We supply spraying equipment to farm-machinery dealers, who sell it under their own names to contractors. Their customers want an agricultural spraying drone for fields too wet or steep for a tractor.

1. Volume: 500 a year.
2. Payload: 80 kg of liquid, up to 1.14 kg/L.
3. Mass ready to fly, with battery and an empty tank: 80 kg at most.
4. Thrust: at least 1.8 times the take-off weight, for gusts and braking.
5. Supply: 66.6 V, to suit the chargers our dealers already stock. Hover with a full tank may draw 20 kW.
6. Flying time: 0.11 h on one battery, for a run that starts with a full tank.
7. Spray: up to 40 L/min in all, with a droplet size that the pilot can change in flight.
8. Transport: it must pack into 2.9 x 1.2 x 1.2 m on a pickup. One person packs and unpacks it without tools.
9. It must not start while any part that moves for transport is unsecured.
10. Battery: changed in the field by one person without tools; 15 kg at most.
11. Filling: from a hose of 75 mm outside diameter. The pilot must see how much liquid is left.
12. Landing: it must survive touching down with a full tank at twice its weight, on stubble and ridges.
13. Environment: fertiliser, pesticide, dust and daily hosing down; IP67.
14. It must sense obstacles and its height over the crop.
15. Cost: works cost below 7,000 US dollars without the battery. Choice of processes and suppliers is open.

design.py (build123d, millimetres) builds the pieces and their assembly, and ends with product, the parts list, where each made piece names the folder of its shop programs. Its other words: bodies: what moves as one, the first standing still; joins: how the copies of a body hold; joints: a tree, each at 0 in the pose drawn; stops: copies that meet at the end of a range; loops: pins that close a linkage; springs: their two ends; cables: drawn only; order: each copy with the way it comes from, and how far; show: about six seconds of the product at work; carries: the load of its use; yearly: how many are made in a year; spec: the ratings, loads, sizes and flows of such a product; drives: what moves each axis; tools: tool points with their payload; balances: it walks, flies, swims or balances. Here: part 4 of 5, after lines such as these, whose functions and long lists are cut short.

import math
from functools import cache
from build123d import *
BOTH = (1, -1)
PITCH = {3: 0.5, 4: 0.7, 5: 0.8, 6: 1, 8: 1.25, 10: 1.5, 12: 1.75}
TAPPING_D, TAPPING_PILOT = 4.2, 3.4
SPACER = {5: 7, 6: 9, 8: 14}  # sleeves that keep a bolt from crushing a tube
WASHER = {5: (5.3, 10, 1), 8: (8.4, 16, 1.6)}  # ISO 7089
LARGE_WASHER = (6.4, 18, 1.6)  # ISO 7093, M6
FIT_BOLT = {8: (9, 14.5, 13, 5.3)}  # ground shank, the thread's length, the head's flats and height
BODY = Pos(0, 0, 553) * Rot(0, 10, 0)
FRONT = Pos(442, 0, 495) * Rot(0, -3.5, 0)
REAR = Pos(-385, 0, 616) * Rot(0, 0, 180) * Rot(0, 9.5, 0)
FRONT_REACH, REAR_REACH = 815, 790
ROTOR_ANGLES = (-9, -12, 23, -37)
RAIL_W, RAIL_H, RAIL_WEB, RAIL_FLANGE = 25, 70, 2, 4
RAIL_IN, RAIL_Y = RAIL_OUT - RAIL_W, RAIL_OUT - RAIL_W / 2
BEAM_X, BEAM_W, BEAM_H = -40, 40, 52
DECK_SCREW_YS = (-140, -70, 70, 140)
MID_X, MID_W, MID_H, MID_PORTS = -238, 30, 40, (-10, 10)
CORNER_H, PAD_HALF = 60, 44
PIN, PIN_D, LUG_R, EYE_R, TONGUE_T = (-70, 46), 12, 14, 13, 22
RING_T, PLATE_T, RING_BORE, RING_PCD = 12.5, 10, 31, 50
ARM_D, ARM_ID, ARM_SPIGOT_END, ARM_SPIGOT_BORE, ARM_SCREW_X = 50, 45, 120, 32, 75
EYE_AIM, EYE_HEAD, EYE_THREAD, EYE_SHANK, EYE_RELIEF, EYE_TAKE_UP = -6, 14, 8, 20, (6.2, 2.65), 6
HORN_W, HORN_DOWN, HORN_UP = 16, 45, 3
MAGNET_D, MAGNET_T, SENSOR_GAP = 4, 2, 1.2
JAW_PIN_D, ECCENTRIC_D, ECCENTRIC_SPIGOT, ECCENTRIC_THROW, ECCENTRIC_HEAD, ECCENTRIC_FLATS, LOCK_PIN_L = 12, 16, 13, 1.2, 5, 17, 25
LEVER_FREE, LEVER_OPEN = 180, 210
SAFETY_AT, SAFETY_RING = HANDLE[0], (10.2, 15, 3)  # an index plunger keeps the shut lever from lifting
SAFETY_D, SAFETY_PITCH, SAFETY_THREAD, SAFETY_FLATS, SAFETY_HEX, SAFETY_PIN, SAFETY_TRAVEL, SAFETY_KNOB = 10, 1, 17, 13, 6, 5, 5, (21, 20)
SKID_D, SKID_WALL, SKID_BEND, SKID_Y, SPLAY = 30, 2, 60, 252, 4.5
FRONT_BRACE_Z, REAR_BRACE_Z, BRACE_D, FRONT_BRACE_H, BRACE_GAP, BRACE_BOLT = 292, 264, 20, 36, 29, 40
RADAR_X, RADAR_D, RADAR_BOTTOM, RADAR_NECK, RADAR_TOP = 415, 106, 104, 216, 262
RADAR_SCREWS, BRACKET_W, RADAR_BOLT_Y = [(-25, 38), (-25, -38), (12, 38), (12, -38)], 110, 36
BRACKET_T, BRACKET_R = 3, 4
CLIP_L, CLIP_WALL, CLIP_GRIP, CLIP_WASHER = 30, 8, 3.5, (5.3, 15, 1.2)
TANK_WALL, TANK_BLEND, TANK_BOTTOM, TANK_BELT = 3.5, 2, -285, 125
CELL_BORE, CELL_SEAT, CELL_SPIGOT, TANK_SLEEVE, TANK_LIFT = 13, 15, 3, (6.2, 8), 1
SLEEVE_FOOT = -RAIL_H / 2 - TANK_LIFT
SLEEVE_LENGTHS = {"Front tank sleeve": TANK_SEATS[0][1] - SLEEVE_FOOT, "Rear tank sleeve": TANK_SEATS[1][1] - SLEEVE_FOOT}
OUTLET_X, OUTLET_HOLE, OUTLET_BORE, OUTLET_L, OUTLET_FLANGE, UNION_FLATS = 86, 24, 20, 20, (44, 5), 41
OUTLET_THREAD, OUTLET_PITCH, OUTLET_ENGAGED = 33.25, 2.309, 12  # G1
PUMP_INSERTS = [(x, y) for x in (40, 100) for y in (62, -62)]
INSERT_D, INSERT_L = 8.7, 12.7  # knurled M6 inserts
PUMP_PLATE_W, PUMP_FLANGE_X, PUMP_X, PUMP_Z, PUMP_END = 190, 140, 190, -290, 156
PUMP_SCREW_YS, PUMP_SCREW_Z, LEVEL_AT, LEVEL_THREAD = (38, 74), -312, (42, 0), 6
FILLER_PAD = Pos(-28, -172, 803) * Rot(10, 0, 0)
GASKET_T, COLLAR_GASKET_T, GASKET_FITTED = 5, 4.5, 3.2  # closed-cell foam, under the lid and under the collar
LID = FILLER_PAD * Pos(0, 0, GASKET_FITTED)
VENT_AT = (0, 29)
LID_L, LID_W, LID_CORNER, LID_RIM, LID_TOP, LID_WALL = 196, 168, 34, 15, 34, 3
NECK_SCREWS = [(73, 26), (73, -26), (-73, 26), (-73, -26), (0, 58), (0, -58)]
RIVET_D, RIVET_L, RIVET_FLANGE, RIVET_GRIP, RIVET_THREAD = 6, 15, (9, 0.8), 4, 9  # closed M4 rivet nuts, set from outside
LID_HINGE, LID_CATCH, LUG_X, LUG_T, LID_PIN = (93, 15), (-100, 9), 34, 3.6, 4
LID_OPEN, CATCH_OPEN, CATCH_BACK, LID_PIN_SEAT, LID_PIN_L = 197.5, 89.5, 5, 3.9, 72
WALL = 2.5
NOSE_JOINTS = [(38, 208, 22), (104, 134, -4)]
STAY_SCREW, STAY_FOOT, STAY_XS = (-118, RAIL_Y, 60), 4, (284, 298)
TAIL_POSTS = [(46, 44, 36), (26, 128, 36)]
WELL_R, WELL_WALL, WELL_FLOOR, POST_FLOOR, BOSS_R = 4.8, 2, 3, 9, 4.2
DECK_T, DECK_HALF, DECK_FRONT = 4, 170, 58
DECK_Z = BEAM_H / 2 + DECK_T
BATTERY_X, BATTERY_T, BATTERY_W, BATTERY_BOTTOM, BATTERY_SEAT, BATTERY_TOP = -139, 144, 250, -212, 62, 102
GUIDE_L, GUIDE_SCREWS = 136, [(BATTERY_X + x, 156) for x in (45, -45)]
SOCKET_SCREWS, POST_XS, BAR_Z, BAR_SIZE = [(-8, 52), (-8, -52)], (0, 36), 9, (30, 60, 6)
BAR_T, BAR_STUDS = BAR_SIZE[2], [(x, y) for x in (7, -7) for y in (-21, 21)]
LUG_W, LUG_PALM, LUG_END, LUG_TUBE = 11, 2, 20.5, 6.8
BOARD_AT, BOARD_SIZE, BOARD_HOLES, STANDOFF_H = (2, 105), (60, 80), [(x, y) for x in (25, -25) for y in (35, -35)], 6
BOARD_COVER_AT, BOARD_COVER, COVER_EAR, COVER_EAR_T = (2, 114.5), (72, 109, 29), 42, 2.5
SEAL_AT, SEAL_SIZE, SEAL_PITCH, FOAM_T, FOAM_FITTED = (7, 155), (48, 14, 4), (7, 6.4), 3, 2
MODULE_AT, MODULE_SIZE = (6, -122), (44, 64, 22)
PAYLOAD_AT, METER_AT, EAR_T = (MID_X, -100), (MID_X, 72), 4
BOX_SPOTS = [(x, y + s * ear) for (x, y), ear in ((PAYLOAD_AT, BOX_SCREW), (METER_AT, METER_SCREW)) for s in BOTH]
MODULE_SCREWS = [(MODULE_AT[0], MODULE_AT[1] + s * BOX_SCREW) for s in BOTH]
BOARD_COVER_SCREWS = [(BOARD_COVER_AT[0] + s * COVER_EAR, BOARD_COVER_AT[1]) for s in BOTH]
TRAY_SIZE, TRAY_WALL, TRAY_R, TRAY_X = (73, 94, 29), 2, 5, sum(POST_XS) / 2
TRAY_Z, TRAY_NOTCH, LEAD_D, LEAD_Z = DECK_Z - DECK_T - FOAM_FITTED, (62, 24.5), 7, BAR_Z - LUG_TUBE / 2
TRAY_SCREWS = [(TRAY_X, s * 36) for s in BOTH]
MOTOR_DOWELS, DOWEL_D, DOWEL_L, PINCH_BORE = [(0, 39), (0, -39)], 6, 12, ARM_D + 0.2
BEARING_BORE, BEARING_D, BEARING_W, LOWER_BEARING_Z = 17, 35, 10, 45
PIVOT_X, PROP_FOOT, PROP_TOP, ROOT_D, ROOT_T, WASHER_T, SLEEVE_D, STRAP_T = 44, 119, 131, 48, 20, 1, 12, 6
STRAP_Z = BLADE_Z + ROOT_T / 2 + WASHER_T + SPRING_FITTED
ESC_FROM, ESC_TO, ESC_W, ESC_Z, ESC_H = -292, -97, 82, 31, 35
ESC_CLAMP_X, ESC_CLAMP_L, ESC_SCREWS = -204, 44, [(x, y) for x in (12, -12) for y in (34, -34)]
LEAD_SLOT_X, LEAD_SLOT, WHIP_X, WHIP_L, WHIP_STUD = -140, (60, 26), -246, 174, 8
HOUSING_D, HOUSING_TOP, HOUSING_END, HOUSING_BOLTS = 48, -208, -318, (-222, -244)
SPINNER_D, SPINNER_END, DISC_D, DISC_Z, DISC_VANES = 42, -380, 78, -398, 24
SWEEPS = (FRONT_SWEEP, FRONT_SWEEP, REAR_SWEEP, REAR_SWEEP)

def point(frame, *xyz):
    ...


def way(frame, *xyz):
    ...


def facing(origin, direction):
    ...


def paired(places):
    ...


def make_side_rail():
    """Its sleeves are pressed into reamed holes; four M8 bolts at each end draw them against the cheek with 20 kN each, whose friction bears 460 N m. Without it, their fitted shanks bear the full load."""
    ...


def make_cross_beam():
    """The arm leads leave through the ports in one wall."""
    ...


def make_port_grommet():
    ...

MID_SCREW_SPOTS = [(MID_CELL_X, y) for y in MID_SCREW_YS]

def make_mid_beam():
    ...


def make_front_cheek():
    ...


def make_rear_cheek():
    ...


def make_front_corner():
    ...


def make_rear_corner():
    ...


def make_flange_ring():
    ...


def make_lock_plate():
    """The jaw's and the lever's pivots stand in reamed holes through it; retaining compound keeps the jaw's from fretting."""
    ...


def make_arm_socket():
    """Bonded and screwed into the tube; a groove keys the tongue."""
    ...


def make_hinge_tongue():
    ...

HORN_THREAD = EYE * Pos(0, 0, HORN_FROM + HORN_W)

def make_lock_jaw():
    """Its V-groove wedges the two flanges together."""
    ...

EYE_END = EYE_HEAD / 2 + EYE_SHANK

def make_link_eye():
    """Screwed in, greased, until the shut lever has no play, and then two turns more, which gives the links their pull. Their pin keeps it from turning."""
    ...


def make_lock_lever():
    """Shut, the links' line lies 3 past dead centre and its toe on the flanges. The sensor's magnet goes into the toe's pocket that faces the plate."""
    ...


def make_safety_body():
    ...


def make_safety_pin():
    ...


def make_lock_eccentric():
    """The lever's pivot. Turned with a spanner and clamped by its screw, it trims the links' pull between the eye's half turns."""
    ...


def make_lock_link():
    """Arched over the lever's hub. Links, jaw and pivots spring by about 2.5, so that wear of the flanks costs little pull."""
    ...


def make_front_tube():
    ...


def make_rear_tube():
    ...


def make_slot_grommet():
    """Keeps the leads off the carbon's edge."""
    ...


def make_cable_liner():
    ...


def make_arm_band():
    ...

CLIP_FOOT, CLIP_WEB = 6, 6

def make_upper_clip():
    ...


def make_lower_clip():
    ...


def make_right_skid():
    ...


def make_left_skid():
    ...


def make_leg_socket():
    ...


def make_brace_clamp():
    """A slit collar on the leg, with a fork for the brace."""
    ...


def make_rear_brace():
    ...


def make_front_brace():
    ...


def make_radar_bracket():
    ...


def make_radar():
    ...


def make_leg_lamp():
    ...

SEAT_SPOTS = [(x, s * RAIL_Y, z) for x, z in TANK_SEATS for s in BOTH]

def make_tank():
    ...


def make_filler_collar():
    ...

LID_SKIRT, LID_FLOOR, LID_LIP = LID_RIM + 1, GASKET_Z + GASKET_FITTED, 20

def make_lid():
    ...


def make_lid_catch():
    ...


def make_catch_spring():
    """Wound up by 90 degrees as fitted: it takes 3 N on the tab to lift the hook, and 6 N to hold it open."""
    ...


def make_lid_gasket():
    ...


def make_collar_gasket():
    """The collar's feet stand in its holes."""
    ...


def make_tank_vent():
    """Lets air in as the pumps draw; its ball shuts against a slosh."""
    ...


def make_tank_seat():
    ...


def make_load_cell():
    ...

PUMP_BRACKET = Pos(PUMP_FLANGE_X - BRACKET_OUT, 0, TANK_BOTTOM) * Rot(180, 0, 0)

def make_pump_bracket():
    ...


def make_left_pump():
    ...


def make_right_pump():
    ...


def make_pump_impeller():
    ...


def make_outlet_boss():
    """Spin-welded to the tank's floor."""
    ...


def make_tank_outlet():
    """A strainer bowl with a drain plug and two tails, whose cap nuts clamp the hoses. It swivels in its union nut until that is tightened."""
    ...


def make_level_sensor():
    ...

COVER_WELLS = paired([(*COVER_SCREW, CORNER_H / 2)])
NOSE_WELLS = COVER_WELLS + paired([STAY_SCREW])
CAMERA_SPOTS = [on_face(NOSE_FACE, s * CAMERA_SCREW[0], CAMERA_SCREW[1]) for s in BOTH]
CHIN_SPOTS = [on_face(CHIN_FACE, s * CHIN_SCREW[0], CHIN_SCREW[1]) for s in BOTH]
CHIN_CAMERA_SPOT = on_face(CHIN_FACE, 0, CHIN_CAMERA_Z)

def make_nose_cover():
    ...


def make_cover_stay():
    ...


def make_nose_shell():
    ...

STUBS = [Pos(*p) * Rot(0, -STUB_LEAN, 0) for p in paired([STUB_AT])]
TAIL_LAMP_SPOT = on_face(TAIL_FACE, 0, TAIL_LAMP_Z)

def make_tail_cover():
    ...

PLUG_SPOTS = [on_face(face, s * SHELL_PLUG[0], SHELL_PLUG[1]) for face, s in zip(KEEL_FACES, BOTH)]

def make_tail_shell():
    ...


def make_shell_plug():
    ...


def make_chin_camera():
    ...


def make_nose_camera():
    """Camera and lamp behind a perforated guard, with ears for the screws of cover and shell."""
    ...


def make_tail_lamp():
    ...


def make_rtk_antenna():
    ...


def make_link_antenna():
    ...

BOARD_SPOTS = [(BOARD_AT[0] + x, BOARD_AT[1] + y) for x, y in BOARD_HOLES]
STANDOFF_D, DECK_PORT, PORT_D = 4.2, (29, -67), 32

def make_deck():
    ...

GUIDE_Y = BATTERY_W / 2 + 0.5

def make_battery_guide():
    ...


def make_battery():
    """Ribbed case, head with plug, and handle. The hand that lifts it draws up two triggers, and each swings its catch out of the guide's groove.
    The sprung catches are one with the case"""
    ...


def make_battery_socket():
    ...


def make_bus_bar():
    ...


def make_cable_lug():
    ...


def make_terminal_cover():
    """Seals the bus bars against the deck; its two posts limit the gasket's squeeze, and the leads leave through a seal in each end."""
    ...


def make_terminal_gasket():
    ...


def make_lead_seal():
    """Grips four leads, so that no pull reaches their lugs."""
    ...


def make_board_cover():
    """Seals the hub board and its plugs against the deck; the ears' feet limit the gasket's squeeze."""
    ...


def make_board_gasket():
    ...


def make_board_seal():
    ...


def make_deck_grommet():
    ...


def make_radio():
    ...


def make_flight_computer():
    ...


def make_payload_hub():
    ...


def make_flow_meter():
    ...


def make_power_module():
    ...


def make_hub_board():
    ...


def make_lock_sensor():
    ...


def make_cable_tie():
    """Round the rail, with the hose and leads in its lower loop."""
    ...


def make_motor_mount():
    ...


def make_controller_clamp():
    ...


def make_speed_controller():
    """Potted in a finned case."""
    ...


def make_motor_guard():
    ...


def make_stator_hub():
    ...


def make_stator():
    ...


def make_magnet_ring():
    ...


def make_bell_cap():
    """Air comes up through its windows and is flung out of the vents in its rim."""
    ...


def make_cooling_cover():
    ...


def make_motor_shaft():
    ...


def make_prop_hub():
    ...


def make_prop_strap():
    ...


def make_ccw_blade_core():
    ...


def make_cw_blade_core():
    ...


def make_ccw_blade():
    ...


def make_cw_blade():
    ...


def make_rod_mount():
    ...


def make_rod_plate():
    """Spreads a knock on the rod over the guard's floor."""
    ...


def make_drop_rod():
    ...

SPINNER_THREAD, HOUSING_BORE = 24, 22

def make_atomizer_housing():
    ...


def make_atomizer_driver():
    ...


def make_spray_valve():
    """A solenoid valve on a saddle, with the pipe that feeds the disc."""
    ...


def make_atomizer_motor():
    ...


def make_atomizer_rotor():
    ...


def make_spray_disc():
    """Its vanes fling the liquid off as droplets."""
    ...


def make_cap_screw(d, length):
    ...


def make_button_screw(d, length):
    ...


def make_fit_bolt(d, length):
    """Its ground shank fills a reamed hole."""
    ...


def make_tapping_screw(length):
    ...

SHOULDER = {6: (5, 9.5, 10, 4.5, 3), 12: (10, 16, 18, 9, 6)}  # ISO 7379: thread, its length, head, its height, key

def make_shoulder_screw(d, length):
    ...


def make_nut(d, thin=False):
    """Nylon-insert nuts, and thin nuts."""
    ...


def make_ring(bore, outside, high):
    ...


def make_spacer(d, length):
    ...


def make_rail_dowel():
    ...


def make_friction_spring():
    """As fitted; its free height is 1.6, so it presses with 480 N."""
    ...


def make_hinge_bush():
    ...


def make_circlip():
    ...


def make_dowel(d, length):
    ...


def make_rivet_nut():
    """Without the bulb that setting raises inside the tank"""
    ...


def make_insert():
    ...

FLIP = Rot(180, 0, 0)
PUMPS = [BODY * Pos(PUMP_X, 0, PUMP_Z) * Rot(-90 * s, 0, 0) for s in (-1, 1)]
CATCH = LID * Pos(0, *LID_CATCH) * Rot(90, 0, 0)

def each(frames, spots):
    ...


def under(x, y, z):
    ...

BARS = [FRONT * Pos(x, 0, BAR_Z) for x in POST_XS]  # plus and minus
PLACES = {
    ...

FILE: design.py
    "Front tank sleeve": each([BODY], [(x, y, SLEEVE_FOOT) for x, y, _ in SEAT_SPOTS[:2]]),
    "Rear tank sleeve": each([BODY], [(x, y, SLEEVE_FOOT) for x, y, _ in SEAT_SPOTS[2:]]),
    "Tank washer": each([BODY], [under(x, y, SLEEVE_FOOT) for x, y, _ in SEAT_SPOTS]),
    "Front tank bolt": each([BODY], [under(x, y, SLEEVE_FOOT - LARGE_WASHER[2]) for x, y, _ in SEAT_SPOTS[:2]]),
    "Rear tank bolt": each([BODY], [under(x, y, SLEEVE_FOOT - LARGE_WASHER[2]) for x, y, _ in SEAT_SPOTS[2:]]),
    "Filler collar": [LID],
    "Collar screw": each([LID], [(*p, LID_WALL) for p in NECK_SCREWS]),
    "Collar nut": each([FILLER_PAD], [(*p, 0) for p in NECK_SCREWS]),
    "Lid": [LID],
    "Lid gasket": [LID * Pos(0, 0, LID_FLOOR - GASKET_T)],
    "Collar gasket": [FILLER_PAD],
    "Tank vent": [LID * Pos(*VENT_AT, LID_FLOOR + LID_WALL)],
    "Vent nut": [LID * under(*VENT_AT, LID_FLOOR)],
    "Lid catch": [CATCH],
    "Catch spring": [CATCH],
    "Lid pin": each([LID], [facing((-LID_PIN_L / 2, *p), (1, 0, 0)) for p in (LID_HINGE, LID_CATCH)]),
    "Pump bracket": [BODY * PUMP_BRACKET],
    "Bracket screw": each([BODY], [under(*p, TANK_BOTTOM - BRACKET_T) for p in PUMP_INSERTS]),
    "Right pump": PUMPS[:1],
    "Left pump": PUMPS[1:],
    "Pump impeller": PUMPS,
    "Pump screw": each([BODY], [facing((PUMP_FLANGE_X - BRACKET_T, s * y, PUMP_SCREW_Z), (-1, 0, 0)) for s in BOTH for y in PUMP_SCREW_YS]),
    "Outlet boss": [BODY * Pos(OUTLET_X, 0, TANK_BOTTOM)],
    "Tank outlet": [BODY * Pos(OUTLET_X, 0, TANK_BOTTOM - OUTLET_L)],
    "Level sensor": [BODY * under(*LEVEL_AT, TANK_BOTTOM)],
    "Nose cover": [FRONT],
    "Nose shell": [FRONT],
    "Tail cover": [REAR],
    "Tail shell": [REAR],
    "Cover stay": each([BODY], [(0, s * RAIL_Y, 0) for s in BOTH]),
    "Stay screw": each([BODY], [(x, s * RAIL_Y, RAIL_H / 2 + STAY_FOOT) for x in STAY_XS for s in BOTH]),
    "Cover screw": [end * Pos(x, y, z + WELL_FLOOR) for end, wells in ((FRONT, NOSE_WELLS), (REAR, COVER_WELLS)) for x, y, z in wells],
    "Shell plug": each([REAR], PLUG_SPOTS),
    "Shell screw": each([FRONT], [under(x, y, z - WELL_FLOOR) for x, y, z in paired(NOSE_JOINTS)]) + each([REAR], [(x, y, z + WELL_FLOOR) for x, y, z in paired(TAIL_POSTS)]),
    "Nose camera": [FRONT],
    "Camera screw": each([FRONT], CAMERA_SPOTS + CHIN_SPOTS),
    "Chin camera": [FRONT * CHIN_CAMERA_SPOT],
    "Tail lamp": [REAR * TAIL_LAMP_SPOT],
    "RTK antenna": each([REAR], STUBS),
    "Stud nut": each([REAR], [p * under(0, 0, -WALL) for p in (*STUBS, TAIL_LAMP_SPOT)]) + [FRONT * CHIN_CAMERA_SPOT * under(0, 0, -WALL)],
    "Deck": [FRONT * Pos(0, 0, DECK_Z - DECK_T)],
    "Deck screw": each([FRONT], [(BEAM_X, y, DECK_Z) for y in DECK_SCREW_YS]),
    "Rear deck screw": each([FRONT], [under(MID_X + x, y, DECK_Z - DECK_T) for x, y in MID_SCREW_SPOTS]),
    "Battery guide": each([FRONT], [Pos(BATTERY_X, s * GUIDE_Y, DECK_Z) * Rot(0, 0, 90 - 90 * s) for s in BOTH]),
    "Guide screw": each([FRONT], [(*p, DECK_Z + 4) for p in paired(GUIDE_SCREWS)]),
    "Battery": [FRONT * Pos(BATTERY_X, 0, 0)],
    "Battery socket": [FRONT],
    "Socket screw": each([FRONT], [(*p, DECK_Z + 6) for p in SOCKET_SCREWS]),
    "Bus bar": BARS,
    "Post screw": each(BARS, [FLIP]),
    "Lug screw": each(BARS, [under(*p, -LUG_PALM) for p in BAR_STUDS]),
    "Cable lug": each(BARS, [Pos(x, y, 0) * Rot(0, 0, math.copysign(90, y)) * FLIP for x, y in BAR_STUDS]),
    "Terminal gasket": [FRONT * under(TRAY_X, 0, DECK_Z - DECK_T)],
    "Terminal cover": [FRONT * Pos(TRAY_X, 0, TRAY_Z)],
    "Lead seal": [FRONT * Pos(TRAY_X, 0, TRAY_Z) * Rot(0, 0, a) for a in (0, 180)],
    "Tray screw": each([FRONT], [under(*p, TRAY_Z - TRAY_SIZE[2]) for p in TRAY_SCREWS]),
    "Deck grommet": [FRONT * Pos(*DECK_PORT, DECK_Z - DECK_T)],
    "Flight computer": [REAR * Pos(BEAM_X, 0, BEAM_H / 2)],
    "Radio": [REAR * under(BEAM_X, 0, -BEAM_H / 2)],
    "Computer screw": each([REAR * Rot(a, 0, 0) for a in (0, 180)], [(BEAM_X, y, BEAM_H / 2 + EAR_T) for y in DECK_SCREW_YS[1:3]]),
    "Payload hub": [FRONT * under(*PAYLOAD_AT, DECK_Z - DECK_T)],
    "Flow meter": [FRONT * under(*METER_AT, DECK_Z - DECK_T)],
    "Box screw": each([FRONT], [under(*p, DECK_Z - DECK_T - EAR_T) for p in BOX_SPOTS]),
    "Standoff": each([FRONT], [(*p, DECK_Z - DECK_T) for p in BOARD_SPOTS]),
    "Hub board": [FRONT * Pos(*BOARD_AT, DECK_Z + STANDOFF_H)],
    "Board screw": each([FRONT], [(*p, DECK_Z + STANDOFF_H + 1.6) for p in BOARD_SPOTS]),
    "Board seal": [FRONT * Pos(*SEAL_AT, DECK_Z - DECK_T)],
    "Board gasket": [FRONT * Pos(*BOARD_COVER_AT, DECK_Z)],
    "Board cover": [FRONT * Pos(*BOARD_COVER_AT, DECK_Z + FOAM_FITTED)],
    "Board cover screw": each([FRONT], [(*p, DECK_Z + FOAM_FITTED + COVER_EAR_T) for p in BOARD_COVER_SCREWS]),
    "Power module": [FRONT * Pos(*MODULE_AT, DECK_Z)],
    "Module screw": each([FRONT], [(*p, DECK_Z + EAR_T) for p in MODULE_SCREWS]),
}
CAP_SCREWS = {"Pad screw": (8, 20), "Ring screw": (6, 30), "Tongue screw": (8, 35), "Eccentric screw": (6, 16), "Controller screw": (4, 10), "Pinch screw": (5, 16), "Motor screw": (6, 16), "Stator screw": (5, 16), "Hub screw": (6, 25),
              "Blade bolt": (8, 40), "Rod bolt": (5, 50), "Valve screw": (4, 70), "Brace bolt": (5, 35), "Clamp screw": (5, 25), "Radar screw": (4, 12), "Radar bolt": (5, 30), "Lamp screw": (5, 40), "Seat screw": (4, 10),
              "Front tank bolt": (6, 130), "Rear tank bolt": (6, 90), "Bracket screw": (6, 12), "Pump screw": (5, 12), "Cover screw": (4, 12), "Deck screw": (4, 8), "Rear deck screw": (5, 12), "Guide screw": (4, 8), "Socket screw": (4, 10),
              "Post screw": (8, 16), "Lug screw": (6, 8), "Tray screw": (4, 35), "Computer screw": (4, 8), "Box screw": (4, 16), "Board screw": (3, 6), "Board cover screw": (4, 8), "Module screw": (4, 8), "Stay screw": (4, 8)}
FIT_BOLTS = {"Rail bolt": (8, 45)}
BUTTON_SCREWS = {"Spigot screw": (6, 12), "Mid beam screw": (6, 40), "Clip bolt": (5, 40), "Tube screw": (5, 8), "Guard screw": (4, 10), "Disc screw": (4, 10), "Leg bolt": (6, 60), "Camera screw": (3, 10),
                 "Collar screw": (4, 16), "Clocking screw": (4, 6)}
TAPPING_SCREWS = {"Rod screw": 19, "Shell screw": 16}
SHOULDER_SCREWS = {"Jaw pivot": (JAW_PIN_D, PLATE_T + LOCK_PIN_L), "Link pin": (6, 20), "Hinge pin": (PIN_D, CORNER_H)}
SPACERS = {"Rail spacer": (6, RAIL_W), "Clip spacer": (5, RAIL_W + CLIP_FOOT), "Brace spacer": (5, BRACE_D), "Lamp spacer": (5, SKID_D - 0.5)}
NUTS = {"Rail nut": 8, "Clip nut": 5, "Link nut": 5, "Hinge nut": 10, "Pivot nut": 10, "Rod nut": 5, "Leg nut": 6, "Brace nut": 5, "Radar nut": 5}
THIN_NUTS = {"Sensor nut": 5, "Stud nut": 12, "Vent nut": 12}


if __name__ == "__main__":
    assembly = Compound(children=[
        *[at * make_side_rail() for at in PLACES["Side rail"]],  # Side rail
        *[at * make_cross_beam() for at in PLACES["Cross beam"]],  # Cross beam
        *[at * make_mid_beam() for at in PLACES["Mid beam"]],  # Mid beam
        *[at * make_port_grommet() for at in PLACES["Port grommet"]],  # Port grommet
        *[at * make_front_cheek() for at in PLACES["Front cheek"]],  # Front cheek
        *[at * make_rear_cheek() for at in PLACES["Rear cheek"]],  # Rear cheek
        *[at * make_front_corner() for at in PLACES["Front corner"]],  # Front corner
        *[at * make_rear_corner() for at in PLACES["Rear corner"]],  # Rear corner
        *[at * make_cap_screw(*CAP_SCREWS["Pad screw"]) for at in PLACES["Pad screw"]],  # Pad screw
        *[at * make_button_screw(*BUTTON_SCREWS["Spigot screw"]) for at in PLACES["Spigot screw"]],  # Spigot screw
        *[at * make_rail_dowel() for at in PLACES["Rail dowel"]],  # Rail dowel
        *[at * make_spacer(*SPACERS["Rail spacer"]) for at in PLACES["Rail spacer"]],  # Rail spacer
        *[at * make_fit_bolt(*FIT_BOLTS["Rail bolt"]) for at in PLACES["Rail bolt"]],  # Rail bolt
        *[at * make_ring(*WASHER[8]) for at in PLACES["Rail washer"]],  # Rail washer
        *[at * make_nut(NUTS["Rail nut"]) for at in PLACES["Rail nut"]],  # Rail nut
        *[at * make_button_screw(*BUTTON_SCREWS["Mid beam screw"]) for at in PLACES["Mid beam screw"]],  # Mid beam screw
        *[at * make_upper_clip() for at in PLACES["Upper clip"]],  # Upper clip
        *[at * make_lower_clip() for at in PLACES["Lower clip"]],  # Lower clip
        *[at * make_spacer(*SPACERS["Clip spacer"]) for at in PLACES["Clip spacer"]],  # Clip spacer
        *[at * make_ring(*CLIP_WASHER) for at in PLACES["Clip washer"]],  # Clip washer
        *[at * make_button_screw(*BUTTON_SCREWS["Clip bolt"]) for at in PLACES["Clip bolt"]],  # Clip bolt
        *[at * make_ring(*WASHER[5]) for at in PLACES["Clip nut washer"]],  # Clip nut washer
        *[at * make_nut(NUTS["Clip nut"]) for at in PLACES["Clip nut"]],  # Clip nut
        *[at * make_cable_tie() for at in PLACES["Cable tie"]],  # Cable tie
        *[at * make_lock_plate() for at in PLACES["Lock plate"]],  # Lock plate
        *[at * make_flange_ring() for at in PLACES["Flange ring"]],  # Flange ring
        *[at * make_cap_screw(*CAP_SCREWS["Ring screw"]) for at in PLACES["Ring screw"]],  # Ring screw
        *[at * make_lock_sensor() for at in PLACES["Lock sensor"]],  # Lock sensor
        *[at * make_nut(THIN_NUTS["Sensor nut"], thin=True) for at in PLACES["Sensor nut"]],  # Sensor nut
        *[at * make_ring(*SAFETY_RING) for at in PLACES["Safety ring"]],  # Safety ring
        *[at * make_safety_body() for at in PLACES["Safety body"]],  # Safety body
        *[at * make_safety_pin() for at in PLACES["Safety pin"]],  # Safety pin
        *[at * make_lock_jaw() for at in PLACES["Lock jaw"]],  # Lock jaw
        *[at * make_link_eye() for at in PLACES["Link eye"]],  # Link eye
        *[at * make_lock_lever() for at in PLACES["Lock lever"]],  # Lock lever
        *[at * make_lock_link() for at in PLACES["Lock link"]],  # Lock link
        *[at * make_dowel(MAGNET_D, MAGNET_T) for at in PLACES["Jaw magnet"]],  # Jaw magnet
        *[at * make_shoulder_screw(*SHOULDER_SCREWS["Jaw pivot"]) for at in PLACES["Jaw pivot"]],  # Jaw pivot
        *[at * make_nut(NUTS["Pivot nut"]) for at in PLACES["Pivot nut"]],  # Pivot nut
        *[at * make_lock_eccentric() for at in PLACES["Lock eccentric"]],  # Lock eccentric
        *[at * make_ring(*LARGE_WASHER) for at in PLACES["Eccentric washer"]],  # Eccentric washer
        *[at * make_cap_screw(*CAP_SCREWS["Eccentric screw"]) for at in PLACES["Eccentric screw"]],  # Eccentric screw
        *[at * make_shoulder_screw(*SHOULDER_SCREWS["Link pin"]) for at in PLACES["Link pin"]],  # Link pin
        *[at * make_nut(NUTS["Link nut"]) for at in PLACES["Link nut"]],  # Link nut
        *[at * make_shoulder_screw(*SHOULDER_SCREWS["Hinge pin"]) for at in PLACES["Hinge pin"]],  # Hinge pin
        *[at * make_nut(NUTS["Hinge nut"]) for at in PLACES["Hinge nut"]],  # Hinge nut
        *[at * make_hinge_bush() for at in PLACES["Hinge bush"]],  # Hinge bush
        *[at * make_hinge_tongue() for at in PLACES["Hinge tongue"]],  # Hinge tongue
        *[at * make_cap_screw(*CAP_SCREWS["Tongue screw"]) for at in PLACES["Tongue screw"]],  # Tongue screw
        *[at * make_arm_socket() for at in PLACES["Arm socket"]],  # Arm socket
        *[at * make_cable_liner() for at in PLACES["Cable liner"]],  # Cable liner
        *[at * make_front_tube() for at in PLACES["Front tube"]],  # Front tube
        *[at * make_rear_tube() for at in PLACES["Rear tube"]],  # Rear tube
        *[at * make_button_screw(*BUTTON_SCREWS["Tube screw"]) for at in PLACES["Tube screw"]],  # Tube screw
        *[at * make_arm_band() for at in PLACES["Arm band"]],  # Arm band
        *[at * make_slot_grommet() for at in PLACES["Slot grommet"]],  # Slot grommet
        *[at * make_link_antenna() for at in PLACES["Link antenna"]],  # Link antenna
        *[at * make_controller_clamp() for at in PLACES["Controller clamp"]],  # Controller clamp
        *[at * make_speed_controller() for at in PLACES["Speed controller"]],  # Speed controller
        *[at * make_cap_screw(*CAP_SCREWS["Controller screw"]) for at in PLACES["Controller screw"]],  # Controller screw
        *[at * make_motor_mount() for at in PLACES["Motor mount"]],  # Motor mount
        *[at * make_dowel(DOWEL_D, DOWEL_L) for at in PLACES["Motor dowel"]],  # Motor dowel
        *[at * make_cap_screw(*CAP_SCREWS["Pinch screw"]) for at in PLACES["Pinch screw"]],  # Pinch screw
        *[at * make_button_screw(*BUTTON_SCREWS["Clocking screw"]) for at in PLACES["Clocking screw"]],  # Clocking screw
        *[at * make_motor_guard() for at in PLACES["Motor guard"]],  # Motor guard
        *[at * make_button_screw(*BUTTON_SCREWS["Guard screw"]) for at in PLACES["Guard screw"]],  # Guard screw
        *[at * make_stator_hub() for at in PLACES["Stator hub"]],  # Stator hub
        *[at * make_cap_screw(*CAP_SCREWS["Motor screw"]) for at in PLACES["Motor screw"]],  # Motor screw
        *[at * make_stator() for at in PLACES["Stator"]],  # Stator
        *[at * make_cap_screw(*CAP_SCREWS["Stator screw"]) for at in PLACES["Stator screw"]],  # Stator screw
        *[at * make_ring(23.2, BEARING_D, BEARING_W) for at in PLACES["Bearing outer ring"]],  # Bearing outer ring
        *[at * make_ring(BEARING_BORE, 22.8, BEARING_W) for at in PLACES["Bearing inner ring"]],  # Bearing inner ring
        *[at * make_motor_shaft() for at in PLACES["Motor shaft"]],  # Motor shaft
        *[at * make_circlip() for at in PLACES["Shaft circlip"]],  # Shaft circlip
        *[at * make_bell_cap() for at in PLACES["Bell cap"]],  # Bell cap
        *[at * make_magnet_ring() for at in PLACES["Magnet ring"]],  # Magnet ring
        *[at * make_cooling_cover() for at in PLACES["Cooling cover"]],  # Cooling cover
        *[at * make_prop_hub() for at in PLACES["Propeller hub"]],  # Propeller hub
        *[at * make_cap_screw(*CAP_SCREWS["Hub screw"]) for at in PLACES["Hub screw"]],  # Hub screw
        *[at * make_prop_strap() for at in PLACES["Propeller strap"]],  # Propeller strap
        *[at * make_ring(8.2, SLEEVE_D, STRAP_Z - PROP_TOP) for at in PLACES["Blade sleeve"]],  # Blade sleeve
        *[at * make_ring(SLEEVE_D + 0.2, 32, WASHER_T) for at in PLACES["Blade washer"]],  # Blade washer
        *[at * make_friction_spring() for at in PLACES["Friction spring"]],  # Friction spring
        *[at * make_cap_screw(*CAP_SCREWS["Blade bolt"]) for at in PLACES["Blade bolt"]],  # Blade bolt
        *[at * make_ccw_blade() for at in PLACES["CCW blade"]],  # CCW blade
        *[at * make_cw_blade() for at in PLACES["CW blade"]],  # CW blade
        *[at * make_ccw_blade_core() for at in PLACES["CCW blade core"]],  # CCW blade core
        *[at * make_cw_blade_core() for at in PLACES["CW blade core"]],  # CW blade core
        *[at * make_rod_mount() for at in PLACES["Rod mount"]],  # Rod mount
        *[at * make_rod_plate() for at in PLACES["Rod plate"]],  # Rod plate
        *[at * make_tapping_screw(TAPPING_SCREWS["Rod screw"]) for at in PLACES["Rod screw"]],  # Rod screw
        *[at * make_drop_rod() for at in PLACES["Drop rod"]],  # Drop rod
        *[at * make_cap_screw(*CAP_SCREWS["Rod bolt"]) for at in PLACES["Rod bolt"]],  # Rod bolt
        *[at * make_nut(NUTS["Rod nut"]) for at in PLACES["Rod nut"]],  # Rod nut
        *[at * make_atomizer_housing() for at in PLACES["Atomizer housing"]],  # Atomizer housing
        *[at * make_atomizer_driver() for at in PLACES["Atomizer driver"]],  # Atomizer driver
        *[at * make_spray_valve() for at in PLACES["Spray valve"]],  # Spray valve
        *[at * make_cap_screw(*CAP_SCREWS["Valve screw"]) for at in PLACES["Valve screw"]],  # Valve screw
        *[at * make_atomizer_motor() for at in PLACES["Atomizer motor"]],  # Atomizer motor
        *[at * make_atomizer_rotor() for at in PLACES["Atomizer rotor"]],  # Atomizer rotor
        *[at * make_spray_disc() for at in PLACES["Spray disc"]],  # Spray disc
        *[at * make_button_screw(*BUTTON_SCREWS["Disc screw"]) for at in PLACES["Disc screw"]],  # Disc screw
        *[at * make_right_skid() for at in PLACES["Right skid"]],  # Right skid
        *[at * make_left_skid() for at in PLACES["Left skid"]],  # Left skid
        *[at * make_leg_socket() for at in PLACES["Leg socket"]],  # Leg socket
        *[at * make_button_screw(*BUTTON_SCREWS["Leg bolt"]) for at in PLACES["Leg bolt"]],  # Leg bolt
        *[at * make_nut(NUTS["Leg nut"]) for at in PLACES["Leg nut"]],  # Leg nut
        *[at * make_brace_clamp() for at in PLACES["Brace clamp"]],  # Brace clamp
        *[at * make_cap_screw(*CAP_SCREWS["Clamp screw"]) for at in PLACES["Clamp screw"]],  # Clamp screw
        *[at * make_front_brace() for at in PLACES["Front brace"]],  # Front brace
        *[at * make_rear_brace() for at in PLACES["Rear brace"]],  # Rear brace
        *[at * make_cap_screw(*CAP_SCREWS["Brace bolt"]) for at in PLACES["Brace bolt"]],  # Brace bolt
        *[at * make_nut(NUTS["Brace nut"]) for at in PLACES["Brace nut"]],  # Brace nut
        *[at * make_radar_bracket() for at in PLACES["Radar bracket"]],  # Radar bracket
        *[at * make_radar() for at in PLACES["Radar"]],  # Radar
        *[at * make_cap_screw(*CAP_SCREWS["Radar screw"]) for at in PLACES["Radar screw"]],  # Radar screw
        *[at * make_spacer(*SPACERS["Brace spacer"]) for at in PLACES["Brace spacer"]],  # Brace spacer
        *[at * make_cap_screw(*CAP_SCREWS["Radar bolt"]) for at in PLACES["Radar bolt"]],  # Radar bolt
        *[at * make_nut(NUTS["Radar nut"]) for at in PLACES["Radar nut"]],  # Radar nut
        *[at * make_leg_lamp() for at in PLACES["Leg lamp"]],  # Leg lamp
        *[at * make_spacer(*SPACERS["Lamp spacer"]) for at in PLACES["Lamp spacer"]],  # Lamp spacer
        *[at * make_cap_screw(*CAP_SCREWS["Lamp screw"]) for at in PLACES["Lamp screw"]],  # Lamp screw
        *[at * make_tank() for at in PLACES["Tank"]],  # Tank
        *[at * make_insert() for at in PLACES["Tank insert"]],  # Tank insert
        *[at * make_tank_seat() for at in PLACES["Tank seat"]],  # Tank seat
        *[at * make_cap_screw(*CAP_SCREWS["Seat screw"]) for at in PLACES["Seat screw"]],  # Seat screw
        *[at * make_load_cell() for at in PLACES["Load cell"]],  # Load cell
        *[at * make_ring(*TANK_SLEEVE, SLEEVE_LENGTHS["Front tank sleeve"]) for at in PLACES["Front tank sleeve"]],  # Front tank sleeve
        *[at * make_ring(*TANK_SLEEVE, SLEEVE_LENGTHS["Rear tank sleeve"]) for at in PLACES["Rear tank sleeve"]],  # Rear tank sleeve
        *[at * make_ring(*LARGE_WASHER) for at in PLACES["Tank washer"]],  # Tank washer
        *[at * make_cap_screw(*CAP_SCREWS["Front tank bolt"]) for at in PLACES["Front tank bolt"]],  # Front tank bolt
        *[at * make_cap_screw(*CAP_SCREWS["Rear tank bolt"]) for at in PLACES["Rear tank bolt"]],  # Rear tank bolt
        *[at * make_filler_collar() for at in PLACES["Filler collar"]],  # Filler collar
        *[at * make_button_screw(*BUTTON_SCREWS["Collar screw"]) for at in PLACES["Collar screw"]],  # Collar screw
        *[at * make_rivet_nut() for at in PLACES["Collar nut"]],  # Collar nut
        *[at * make_lid() for at in PLACES["Lid"]],  # Lid
        *[at * make_lid_gasket() for at in PLACES["Lid gasket"]],  # Lid gasket
        *[at * make_collar_gasket() for at in PLACES["Collar gasket"]],  # Collar gasket
        *[at * make_tank_vent() for at in PLACES["Tank vent"]],  # Tank vent
        *[at * make_nut(THIN_NUTS["Vent nut"], thin=True) for at in PLACES["Vent nut"]],  # Vent nut
        *[at * make_lid_catch() for at in PLACES["Lid catch"]],  # Lid catch
        *[at * make_catch_spring() for at in PLACES["Catch spring"]],  # Catch spring
        *[at * make_dowel(LID_PIN, LID_PIN_L) for at in PLACES["Lid pin"]],  # Lid pin
        *[at * make_pump_bracket() for at in PLACES["Pump bracket"]],  # Pump bracket
        *[at * make_cap_screw(*CAP_SCREWS["Bracket screw"]) for at in PLACES["Bracket screw"]],  # Bracket screw
        *[at * make_right_pump() for at in PLACES["Right pump"]],  # Right pump
        *[at * make_left_pump() for at in PLACES["Left pump"]],  # Left pump
        *[at * make_pump_impeller() for at in PLACES["Pump impeller"]],  # Pump impeller
        *[at * make_cap_screw(*CAP_SCREWS["Pump screw"]) for at in PLACES["Pump screw"]],  # Pump screw
        *[at * make_outlet_boss() for at in PLACES["Outlet boss"]],  # Outlet boss
        *[at * make_tank_outlet() for at in PLACES["Tank outlet"]],  # Tank outlet
        *[at * make_level_sensor() for at in PLACES["Level sensor"]],  # Level sensor
        *[at * make_nose_cover() for at in PLACES["Nose cover"]],  # Nose cover
        *[at * make_nose_shell() for at in PLACES["Nose shell"]],  # Nose shell
        *[at * make_tail_cover() for at in PLACES["Tail cover"]],  # Tail cover
        *[at * make_tail_shell() for at in PLACES["Tail shell"]],  # Tail shell
        *[at * make_cover_stay() for at in PLACES["Cover stay"]],  # Cover stay
        *[at * make_cap_screw(*CAP_SCREWS["Stay screw"]) for at in PLACES["Stay screw"]],  # Stay screw
        *[at * make_shell_plug() for at in PLACES["Shell plug"]],  # Shell plug
        *[at * make_cap_screw(*CAP_SCREWS["Cover screw"]) for at in PLACES["Cover screw"]],  # Cover screw
        *[at * make_tapping_screw(TAPPING_SCREWS["Shell screw"]) for at in PLACES["Shell screw"]],  # Shell screw
        *[at * make_nose_camera() for at in PLACES["Nose camera"]],  # Nose camera
        *[at * make_button_screw(*BUTTON_SCREWS["Camera screw"]) for at in PLACES["Camera screw"]],  # Camera screw
        *[at * make_chin_camera() for at in PLACES["Chin camera"]],  # Chin camera
        *[at * make_tail_lamp() for at in PLACES["Tail lamp"]],  # Tail lamp
        *[at * make_rtk_antenna() for at in PLACES["RTK antenna"]],  # RTK antenna
        *[at * make_nut(THIN_NUTS["Stud nut"], thin=True) for at in PLACES["Stud nut"]],  # Stud nut
        *[at * make_deck() for at in PLACES["Deck"]],  # Deck
        *[at * make_cap_screw(*CAP_SCREWS["Deck screw"]) for at in PLACES["Deck screw"]],  # Deck screw
        *[at * make_cap_screw(*CAP_SCREWS["Rear deck screw"]) for at in PLACES["Rear deck screw"]],  # Rear deck screw
        *[at * make_battery_guide() for at in PLACES["Battery guide"]],  # Battery guide
        *[at * make_cap_screw(*CAP_SCREWS["Guide screw"]) for at in PLACES["Guide screw"]],  # Guide screw
        *[at * make_battery() for at in PLACES["Battery"]],  # Battery
        *[at * make_battery_socket() for at in PLACES["Battery socket"]],  # Battery socket
        *[at * make_cap_screw(*CAP_SCREWS["Socket screw"]) for at in PLACES["Socket screw"]],  # Socket screw
        *[at * make_bus_bar() for at in PLACES["Bus bar"]],  # Bus bar
        *[at * make_cap_screw(*CAP_SCREWS["Post screw"]) for at in PLACES["Post screw"]],  # Post screw
        *[at * make_cap_screw(*CAP_SCREWS["Lug screw"]) for at in PLACES["Lug screw"]],  # Lug screw
        *[at * make_cable_lug() for at in PLACES["Cable lug"]],  # Cable lug
        *[at * make_terminal_gasket() for at in PLACES["Terminal gasket"]],  # Terminal gasket
        *[at * make_terminal_cover() for at in PLACES["Terminal cover"]],  # Terminal cover
        *[at * make_lead_seal() for at in PLACES["Lead seal"]],  # Lead seal
        *[at * make_cap_screw(*CAP_SCREWS["Tray screw"]) for at in PLACES["Tray screw"]],  # Tray screw
        *[at * make_deck_grommet() for at in PLACES["Deck grommet"]],  # Deck grommet
        *[at * make_flight_computer() for at in PLACES["Flight computer"]],  # Flight computer
        *[at * make_radio() for at in PLACES["Radio"]],  # Radio
        *[at * make_cap_screw(*CAP_SCREWS["Computer screw"]) for at in PLACES["Computer screw"]],  # Computer screw
        *[at * make_payload_hub() for at in PLACES["Payload hub"]],  # Payload hub
        *[at * make_flow_meter() for at in PLACES["Flow meter"]],  # Flow meter
        *[at * make_cap_screw(*CAP_SCREWS["Box screw"]) for at in PLACES["Box screw"]],  # Box screw
        *[at * make_ring(3, STANDOFF_D, DECK_T + STANDOFF_H) for at in PLACES["Standoff"]],  # Standoff
        *[at * make_hub_board() for at in PLACES["Hub board"]],  # Hub board
        *[at * make_cap_screw(*CAP_SCREWS["Board screw"]) for at in PLACES["Board screw"]],  # Board screw
        *[at * make_board_seal() for at in PLACES["Board seal"]],  # Board seal
        *[at * make_board_gasket() for at in PLACES["Board gasket"]],  # Board gasket
        *[at * make_board_cover() for at in PLACES["Board cover"]],  # Board cover
        *[at * make_cap_screw(*CAP_SCREWS["Board cover screw"]) for at in PLACES["Board cover screw"]],  # Board cover screw
        *[at * make_power_module() for at in PLACES["Power module"]],  # Power module
        *[at * make_cap_screw(*CAP_SCREWS["Module screw"]) for at in PLACES["Module screw"]],  # Module screw
    ])


# ---------------------------------------------------------------- the product
ARM_NAMES = ("front right", "front left", "rear right", "rear left")
FOLD_LIMITS = [180 - a for a in SWEEPS]


def every(*names):
    return [f"{name}-{k + 1}" for name in names for k in range(len(PLACES[name]))]


def share(index, of, *names):
    """The copies that belong to one of several equal units."""
    return [c for name in names for n in [len(PLACES[name]) // of] for c in every(name)[index * n:(index + 1) * n]]


def one(index, name):
    return share(index, 4, name)[0]


def handed(index, kind):
    return f"{'Front' if index < 2 else 'Rear'} {kind}-{index % 2 + 1}"


def blade_copy(k):
    return f"CW blade-{k - 1}" if 2 <= k < 6 else f"CCW blade-{k + 1 if k < 2 else k - 3}"


def core_copy(k):
    return blade_copy(k).replace("-", " core-")

def place_of(copy):
    name, number = copy.rsplit("-", 1)
    return PLACES[name][int(number) - 1]


def xyz(vector):
    return [round(v, 5) for v in vector]


def made(name, material, finish, **more):
    return {name: {"folder": name.lower().replace(" ", "_"), "material": material, "finish": finish, **more}}


def bought(name, what, finish, material, grams, *threads, **more):
    return {name: {"bought": what, "finish": finish, "material": material, "grams": grams, **({"threads": list(threads)} if threads else {}), **more}}


def thread(d, place, depth, male=False, pitch=None):
    """A thread that runs against a place's z."""
    place = place if isinstance(place, Location) else Pos(*place)
    return {"male": male, "d": d, "pitch": pitch or PITCH[d], "from": xyz(place.position), "to": xyz(point(place, 0, 0, -depth))}


BLACK, SILVER, TEAL, GREY, SLATE = "#17171a anodised aluminium", "#b9b6ae anodised aluminium", "#10b3b0 plastic", "#8e8b84 plastic", "#33373d plastic"
ALU, HARD_ALU, PROFILE = "aluminium 6061-T6", "aluminium 7075-T6", "aluminium 6063-T6"
CARBON, PUMP, SPINNER = "#2b2926 plastic", "impeller pump 20 L/min with sealed brushless motor 66 V 150 W", "sealed brushless atomizer motor 42 x 62, 66 V 550 W, 0.35 N m, 15000 rpm"
MOTOR = "frameless outer-rotor motor 122 x 28, 46 KV, 66 V 4650 W"
PLUNGER = "spring index plunger M10 x 1, pin 5, travel 5, stainless"
PIECES = {
    **made("Side rail", ALU, BLACK), **made("Cross beam", ALU, BLACK), **made("Mid beam", PROFILE, BLACK), **made("Front cheek", HARD_ALU, BLACK), **made("Rear cheek", HARD_ALU, BLACK),
    **made("Front corner", HARD_ALU, BLACK), **made("Rear corner", HARD_ALU, BLACK),
    **made("Upper clip", "TPU", "black rubber"), **made("Lower clip", "TPU", "black rubber"),  # a hard grade, 74 Shore D, that holds the arm with 240 N, or 0.7 g sideways
    **made("Lock plate", HARD_ALU, BLACK, threads=[thread(SAFETY_D, (*SAFETY_AT, PLATE_T), PLATE_T, pitch=SAFETY_PITCH)]), **made("Flange ring", HARD_ALU, BLACK), **made("Lock jaw", HARD_ALU, BLACK, threads=[thread(EYE_THREAD, HORN_THREAD, HORN_W)]), **made("Lock lever", HARD_ALU, BLACK),
    **made("Lock eccentric", "stainless steel 304", "stainless steel"), **made("Lock link", "stainless spring steel 301", "#2a2a2c stainless steel"), **made("Hinge tongue", HARD_ALU, BLACK), **made("Arm socket", HARD_ALU, BLACK),
    **made("Controller clamp", ALU, BLACK), **made("Motor mount", ALU, BLACK), **made("Motor guard", "PA6", GREY), **made("Stator hub", ALU, SILVER), **made("Motor shaft", "alloy steel 42CrMo4", "blackened steel"),
    **made("Bell cap", ALU, SILVER), **made("Cooling cover", "aluminium 5052-H32", SILVER), **made("Propeller hub", HARD_ALU, BLACK), **made("Propeller strap", HARD_ALU, BLACK),
    **made("CCW blade", "PA6-GF30", SLATE), **made("CW blade", "PA6-GF30", SLATE),
    **made("CCW blade core", "PA6-GF30", SLATE), **made("CW blade core", "PA6-GF30", SLATE),
    **made("Rod mount", "PA6-GF30", "black plastic"), **made("Rod plate", "aluminium 5052-H32", SILVER), **made("Drop rod", ALU, BLACK), **made("Atomizer housing", "acetal (POM)", "black plastic"), **made("Spray disc", "acetal (POM)", "black plastic"),
    **made("Right skid", ALU, "black paint"), **made("Left skid", ALU, "black paint"), **made("Leg socket", ALU, BLACK), **made("Brace clamp", ALU, BLACK), **made("Front brace", ALU, BLACK), **made("Rear brace", ALU, BLACK),
    **made("Radar bracket", "aluminium 5052-H32", BLACK), **made("Pump bracket", "aluminium 5052-H32", BLACK), **made("Tank seat", PROFILE, BLACK),
    **made("Tank", "HDPE", "#f1efe6 plastic"),
    **made("Filler collar", "PP", "black plastic"), **made("Lid", "PP", "black plastic"), **made("Lid catch", "PA6-GF30", "black plastic"), **made("Lid gasket", "foam", "black rubber"),
    **made("Collar gasket", "foam", "black rubber"),
    **made("Nose cover", "ASA", TEAL), **made("Nose shell", "ASA", GREY), **made("Tail cover", "ASA", TEAL), **made("Tail shell", "ASA", "#b4b0a6 plastic"),
    **made("Deck", "aluminium 5052-H32", BLACK), **made("Battery guide", PROFILE, BLACK), **made("Bus bar", "copper", "tin-plated copper"), **made("Terminal cover", "ASA", "black plastic"),
    **made("Terminal gasket", "foam", "black rubber"), **made("Board cover", "ASA", "black plastic"), **made("Board gasket", "foam", "black rubber"), **made("Cover stay", PROFILE, BLACK),
    **made("Hub board", "FR4", "green plastic"),  # lacquered against the wet after soldering
    **made("Link eye", "alloy steel 42CrMo4", "zinc steel", threads=[thread(EYE_THREAD, (0, 0, EYE_END), EYE_SHANK - EYE_RELIEF[1], True)]),
    **bought("Front tube", "carbon fibre tube 50 x 45 x 825, drilled", CARBON, "carbon fibre", 470),
    **bought("Rear tube", "carbon fibre tube 50 x 45 x 800, drilled, with an M8 insert", CARBON, "carbon fibre", 460, thread(8, under(REAR_REACH + WHIP_X, 0, -ARM_D / 2), WHIP_STUD)),
    **bought("Arm band", "rubber sleeve 49 x 52 x 45", "black rubber", "rubber", 12),
    **bought("Hinge bush", "flanged composite bush 12 x 14 x 9, flange 20", "tin-plated steel", "mild steel strip with sintered bronze and PTFE lining", 4),
    **bought("Cable liner", "polymer sleeve bush 30 x 34 x 10, sold oversize for an H7 seat", "grey plastic", "PA6", 2.8),
    **bought("Lock sensor", "Hall proximity switch M5 x 18, 5 V, IP67", "stainless steel", "stainless steel", 4, thread(5, (0, 0, 0), 18, True)),
    **bought("Link antenna", "2.4 GHz whip antenna with M8 stud", "black plastic", "plastic", 25, thread(8, (0, 0, 0), WHIP_STUD, True)),
    **bought("RTK antenna", "RTK helix antenna with M12 stud", "black plastic", "plastic", 45, thread(12, (0, 0, 0), 12, True)),
    **bought("Speed controller", "potted FOC speed controller 18S 66 V, 160 A, 320 A peak, CAN, with sealed terminals and a fused 15 A and CAN outlet, IP67", SILVER, "aluminium", 680, *[thread(4, under(ESC_CLAMP_X + x, y, ESC_Z), 6.5) for x, y in ESC_SCREWS]),
    **bought("Stator", MOTOR, "copper", "electrical steel and copper", 1500), **bought("Magnet ring", MOTOR, SILVER, "steel and magnets", 720),
    "Bearing outer ring": {"bought": "BEARING 6003"}, "Bearing inner ring": {"bought": "BEARING 6003"},
    **bought("Shaft circlip", "shaft circlip DIN 471 17 x 1, groove 16.2 x 1.1", "blackened spring steel", "spring steel", 0.833),
    **bought("Blade sleeve", "spacer sleeve 12 x 8.2 x 23.2", "stainless steel", "stainless steel", 11), **bought("Blade washer", "nylon washer 12.2 x 32 x 1", "white plastic", "PA6", 0.8),
    **bought("Friction spring", "stainless Belleville washer 25 x 12.2 x 0.7", "stainless steel", "stainless spring steel 301", 2.05),
    **bought("Atomizer driver", "potted brushless driver 66 V 10 A, 15 A peak, CAN, with 12 V valve output, IP67", "black plastic", "plastic", 90),
    **bought("Spray valve", "solenoid spray valve 12 V 4 W, 10 mm bore, with hose nut and feed pipe", "black plastic", "PP", 95, *[thread(4, facing((HOUSING_D / 2, 0, z), (-1, 0, 0)), 12) for z in HOUSING_BOLTS]),
    **bought("Atomizer motor", SPINNER, "black plastic", "aluminium and copper", 220, thread(SPINNER_THREAD, (0, 0, HOUSING_END + 12), 12, True, 2)),
    **bought("Atomizer rotor", SPINNER, "stainless steel", "stainless steel", 120, thread(4, under(0, 0, DISC_Z + 2.5), 10)),
    **bought("Radar", "360 degree obstacle and terrain radar 12 V 12 W, 50 m, CAN", "#1c1c1e plastic", "plastic", 620, *[thread(4, (*p, RADAR_TOP), 10) for p in RADAR_SCREWS]),
    **bought("Leg lamp", "LED work lamp 66 V 10 W with tube saddle", "#26262a plastic", "aluminium", 140, thread(5, facing((SKID_D / 2, 0, 0), (-1, 0, 0)), 12)),
    **bought("Collar nut", "closed-end rivet nut M4, 6 x 15, stainless, with a seal under its flange", "stainless steel", "stainless steel", 2.4, thread(4, (0, 0, -RIVET_GRIP), RIVET_THREAD)),
    **bought("Tank insert", "knurled insert M6, 8.7 x 12.7, stainless", "stainless steel", "stainless steel", 3.1, thread(6, (0, 0, 0), INSERT_L)),
    **{k: v for name, n in SLEEVE_LENGTHS.items() for k, v in bought(name, f"spacer tube 8 x 6.2 x {n:g}", "stainless steel", "stainless steel", round(0.16 * n)).items()},
    **bought("Outlet boss", "spin-weld tank boss G1 male, flange 44", "#f1efe6 plastic", "HDPE", 15, thread(OUTLET_THREAD, (0, 0, -OUTLET_FLANGE[1]), OUTLET_L - OUTLET_FLANGE[1], True, OUTLET_PITCH)),
    **bought("Rail dowel", "aluminium spacer sleeve 14 x 8.3 x 25, sold oversize for an H7 seat, bore reamed to 9 with the cheek", SILVER, HARD_ALU, 6.4),
    **bought("Rail bolt", "hexagon fit bolt M8 x 45, shank 9 x 30.5, 10.9, zinc-nickel", "zinc steel", "alloy steel 42CrMo4", 27, thread(8, (0, 0, FIT_BOLT[8][1] - FIT_BOLTS["Rail bolt"][1]), FIT_BOLT[8][1], True)),
    **bought("Port grommet", "oval rubber grommet for a 73 x 29 hole, 2.4 mm panel", "black rubber", "rubber EPDM", 2),
    **bought("Slot grommet", "rubber edge trim for a 60 x 26 slot, 2.5 mm panel", "black rubber", "rubber EPDM", 1),
    **bought("Safety body", PLUNGER, "stainless steel", "stainless steel", 12, thread(SAFETY_D, (0, 0, -1), SAFETY_THREAD - 1, True, SAFETY_PITCH)), **bought("Safety pin", PLUNGER, "black plastic", "stainless steel and plastic", 10),
    **bought("Safety ring", "distance ring for an index plunger, 10.2 x 15 x 3", "stainless steel", "stainless steel", 2.2),
    **{k: v for name, size, grams in (("Clip washer", "M5, 5.3 x 15 x 1.2", 1.5), ("Eccentric washer", "M6, 6.4 x 18 x 1.6", 2.8), ("Tank washer", "M6, 6.4 x 18 x 1.6", 2.8)) for k, v in
       bought(name, f"large washer ISO 7093 {size}", "stainless steel", "stainless steel", grams).items()},
    "Rail washer": {"bought": "ISO7089 M8"}, "Clip nut washer": {"bought": "ISO7089 M5"}, "Motor dowel": {"bought": f"ISO2338 {DOWEL_D}x{DOWEL_L}"},
    **bought("Load cell", "ring load cell 1 kN, 32 x 13 x 6, with a 15 mm spigot, IP67", "black paint", "aluminium", 14),
    **{k: v for name, s in (("Right pump", -1), ("Left pump", 1)) for k, v in
       bought(name, PUMP, "black plastic", "PP", 620, *[thread(5, facing((PUMP_FLANGE_X - PUMP_X, s * (PUMP_Z - PUMP_SCREW_Z), y), (-1, 0, 0)), 10) for y in PUMP_SCREW_YS]).items()},
    **bought("Pump impeller", PUMP, "black plastic", "PP", 90),
    **bought("Tank outlet", "swivelling tank outlet with G1 union nut, EPDM seal, strainer, two hose tails and drain plug", "black plastic", "PP", 50, thread(OUTLET_THREAD, (0, 0, OUTLET_ENGAGED), OUTLET_ENGAGED, pitch=OUTLET_PITCH)),
    **bought("Tank vent", "tank vent M12 with splash ball and EPDM seal, 60 L/min", "black plastic", "PP", 3, thread(12, (0, 0, 0), 11, True)),
    **bought("Lid pin", "knurled hinge pin 4 x 72, stainless", "stainless steel", "stainless steel", 7),
    **bought("Catch spring", "torsion spring, wire 1.2, outer 8.2, 16 coils, free angle 180, stainless", "stainless steel", "stainless spring steel 301", 3.4),
    **bought("Level sensor", "ultrasonic level sensor with M6 stud, 5 V", "black plastic", "plastic", 8, thread(LEVEL_THREAD, (0, 0, BRACKET_T), BRACKET_T, True)),
    **bought("Nose camera", "FPV camera with LED lamp 12 V 8 W, video lead and an input for a second camera, IP67", "#55585c glass", "plastic", 190, *[thread(3, p * Pos(0, 0, -WALL), 8) for p in CAMERA_SPOTS + CHIN_SPOTS]),
    **bought("Chin camera", "downward camera 12 V 1 W with M12 stud, IP67", "#1c1c1e plastic", "plastic", 25, thread(12, (0, 0, 0), 12, True)),
    **bought("Shell plug", "push-in blanking plug for an 8 mm hole", GREY, "rubber EPDM", 0.3),
    **bought("Tail lamp", "LED status lamp 12 V 2 W with M12 stud", "#1c1c1e plastic", "plastic", 20, thread(12, (0, 0, 0), 12, True)),
    **bought("Battery", "smart lithium battery 18S 66.6 V 30 Ah with switch, protection, thermistor, CAN and catches released at the handle", "#8d8a82 plastic", "aluminium and plastic", 13400),
    **bought("Battery socket", "battery socket 500 A, 900 A for 10 s, IP67, with floating contacts, data pins, flange gasket, two M8 posts and outlets fused at 15, 3 and 3 A (5 kA)", "black plastic", "PBT and copper", 380, *[thread(8, under(x, 0, BAR_Z + BAR_T), 14) for x in POST_XS]),
    **bought("Deck grommet", "rubber grommet for a 32 mm hole, 32 x 26, 4 mm panel", "black rubber", "rubber EPDM", 4),
    **bought("Lead seal", "split cable grommet for four 7 mm leads, 62 x 24.5, 2 mm panel, IP67", "black rubber", "rubber EPDM", 7),
    **bought("Board seal", "split cable grommet for twelve leads, 48 x 14, 4 mm panel, IP67", "black rubber", "rubber EPDM", 6),
    **bought("Power module", "potted DC-DC converter 30 to 100 V in, 12 V 60 W out, IP67", SILVER, "aluminium", 110),
    **bought("Cable lug", "bare ring terminal 10 mm2, M6", "tin", "copper, tinned", 3.6),
    **bought("Flight computer", "sealed flight computer with IMU, compass and dual RTK receiver, 12 V 10 W, two supply inputs with changeover, fused outputs, CAN", "#77787a anodised aluminium", "aluminium", 290),
    **bought("Radio", "control and video radio 12 V 6 W, IP67", BLACK, "aluminium", 90),
    **bought("Payload hub", "spray controller 66 V 15 A with two pump drivers and load cell inputs, CAN, IP67", "black plastic", "plastic", 190),
    **bought("Flow meter", "two-channel electromagnetic flow meter 12 V 1 W, 40 L/min, push-in ports for 14 mm hose", "black plastic", "PP", 170),
    **bought("Cable tie", "cable tie 7.6 x 300", "black plastic", "PA6", 3, flexible=True),
    "Standoff": {"bought": "STANDOFF M3x10"}, "Jaw magnet": {"bought": f"MAGNET {MAGNET_D}x{MAGNET_T}"},
    # all screws and nuts are plated with zinc-nickel against the spray, those in the tank are stainless
    **{name: {"bought": f"ISO4762 M{d}x{n}"} for name, (d, n) in CAP_SCREWS.items()},
    **{name: {"bought": f"ISO7380 M{d}x{n}"} for name, (d, n) in BUTTON_SCREWS.items()},
    **{k: v for name, (d, n) in SPACERS.items() for k, v in
       bought(name, f"spacer sleeve {SPACER[d]} x {d + 0.3} x {n}", "stainless steel", "stainless steel", round(0.0062 * n * (SPACER[d] ** 2 - (d + 0.3) ** 2), 1)).items()},
    **{name: {"bought": f"TAPPING {TAPPING_D}x{n}"} for name, n in TAPPING_SCREWS.items()},
    **{name: {"bought": f"ISO7040 M{d}"} for name, d in NUTS.items()},
    **{name: {"bought": f"ISO4035 M{d}"} for name, d in THIN_NUTS.items()},
    **{k: v for name, (d, n) in SHOULDER_SCREWS.items() for m, tail, *_ in [SHOULDER[d]] for k, v in
       bought(name, f"shoulder screw {d} x {n}, M{m}, ISO 7379, 12.9, zinc-nickel", "zinc steel", "alloy steel 42CrMo4", round(0.0062 * d * d * (n + 2 * d)), thread(m, (0, 0, 0), tail, True)).items()},
}

ARM_FIXED = ("Hinge bush", "Hinge tongue", "Tongue screw", "Arm socket", "Tube screw", "Arm band", "Controller clamp", "Speed controller", "Controller screw", "Motor mount", "Motor dowel", "Pinch screw", "Clocking screw", "Motor guard",
             "Guard screw", "Stator hub", "Motor screw", "Stator", "Stator screw", "Bearing outer ring", "Slot grommet")
SPRAYER_FIXED = ("Link antenna", "Rod mount", "Rod plate", "Rod screw", "Rod bolt", "Rod nut")
ROD_PARTS = ("Drop rod", "Atomizer housing", "Atomizer driver", "Spray valve", "Valve screw", "Atomizer motor")
ROTOR_PARTS = ("Bearing inner ring", "Motor shaft", "Shaft circlip", "Bell cap", "Magnet ring", "Cooling cover", "Propeller hub", "Hub screw", "Propeller strap", "Blade sleeve", "Blade washer", "Friction spring", "Blade bolt")
BODIES, JOINTS, STOPS, LOOPS, DRIVES = {"frame": ["Cross beam-1"]}, [], [], [], []
# The tank's knurled inserts are moulded in, screws in tapped metal and thin nuts go in with threadlocker, and those in the deck with sealant
JOINS = [["Tank-1", c, "press"] for c in every("Tank insert")] + [["Deck-1", c, "press"] for c in every("Standoff")] + [["Filler collar-1", c, "press"] for c in every("Lid pin")]
JOINS += [["Lid-1", "Lid gasket-1", "press"], ["Battery-1", "Battery guide-1", "snap"], ["Battery-1", "Battery guide-2", "snap"]]
JOINS += [["Tank-1", "Outlet boss-1", "weld"]] + [["Tank-1", c, "crimp"] for c in every("Collar nut")] + [["Tank-1", c, "rests"] for c in every("Load cell")]
JOINS += [["Terminal cover-1", c, "press"] for c in every("Lead seal")] + [["Deck-1", "Board seal-1", "press"]] + [["Tail shell-1", c, "press"] for c in every("Shell plug")]
JOINS += [[seat, cell, "glue"] for seat, cell in zip(every("Tank seat") + every("Side rail")[::-1], every("Load cell"))]
JOINS += [[f"Side rail-{k + 1}", c, "press"] for k in (0, 1) for c in share(k, 2, "Rail dowel")]
JOINS += [[f"Brace clamp-{k + 1}", "Left skid-1" if k > 1 else "Right skid-1", "clamp"] for k in range(4)] + [[f"Cable tie-{k + 1}", f"Side rail-{2 - k % 2}", "tie"] for k in range(4)]


def hinge(name, on, copies, frame, **more):
    BODIES[name] = copies
    JOINTS.append({"name": name, "type": "hinge", "on": on, "moves": name, "at": xyz(frame.position), "axis": xyz(way(frame, 0, 0, 1)), **more})


def stop(joint, at, *between):
    STOPS.append({"joint": joint, "at": at, "between": list(between)})


def stowed(i):
    """An arm's lock open, and its blades laid together beyond the motor."""
    n = ARM_NAMES[i]
    return {f"{n} safety": SAFETY_TRAVEL, f"{n} lever": LEVER_FREE, f"{n} rotor": 90 - ROTOR_ANGLES[i], f"{n} blade 1": -90, f"{n} blade 2": 90}
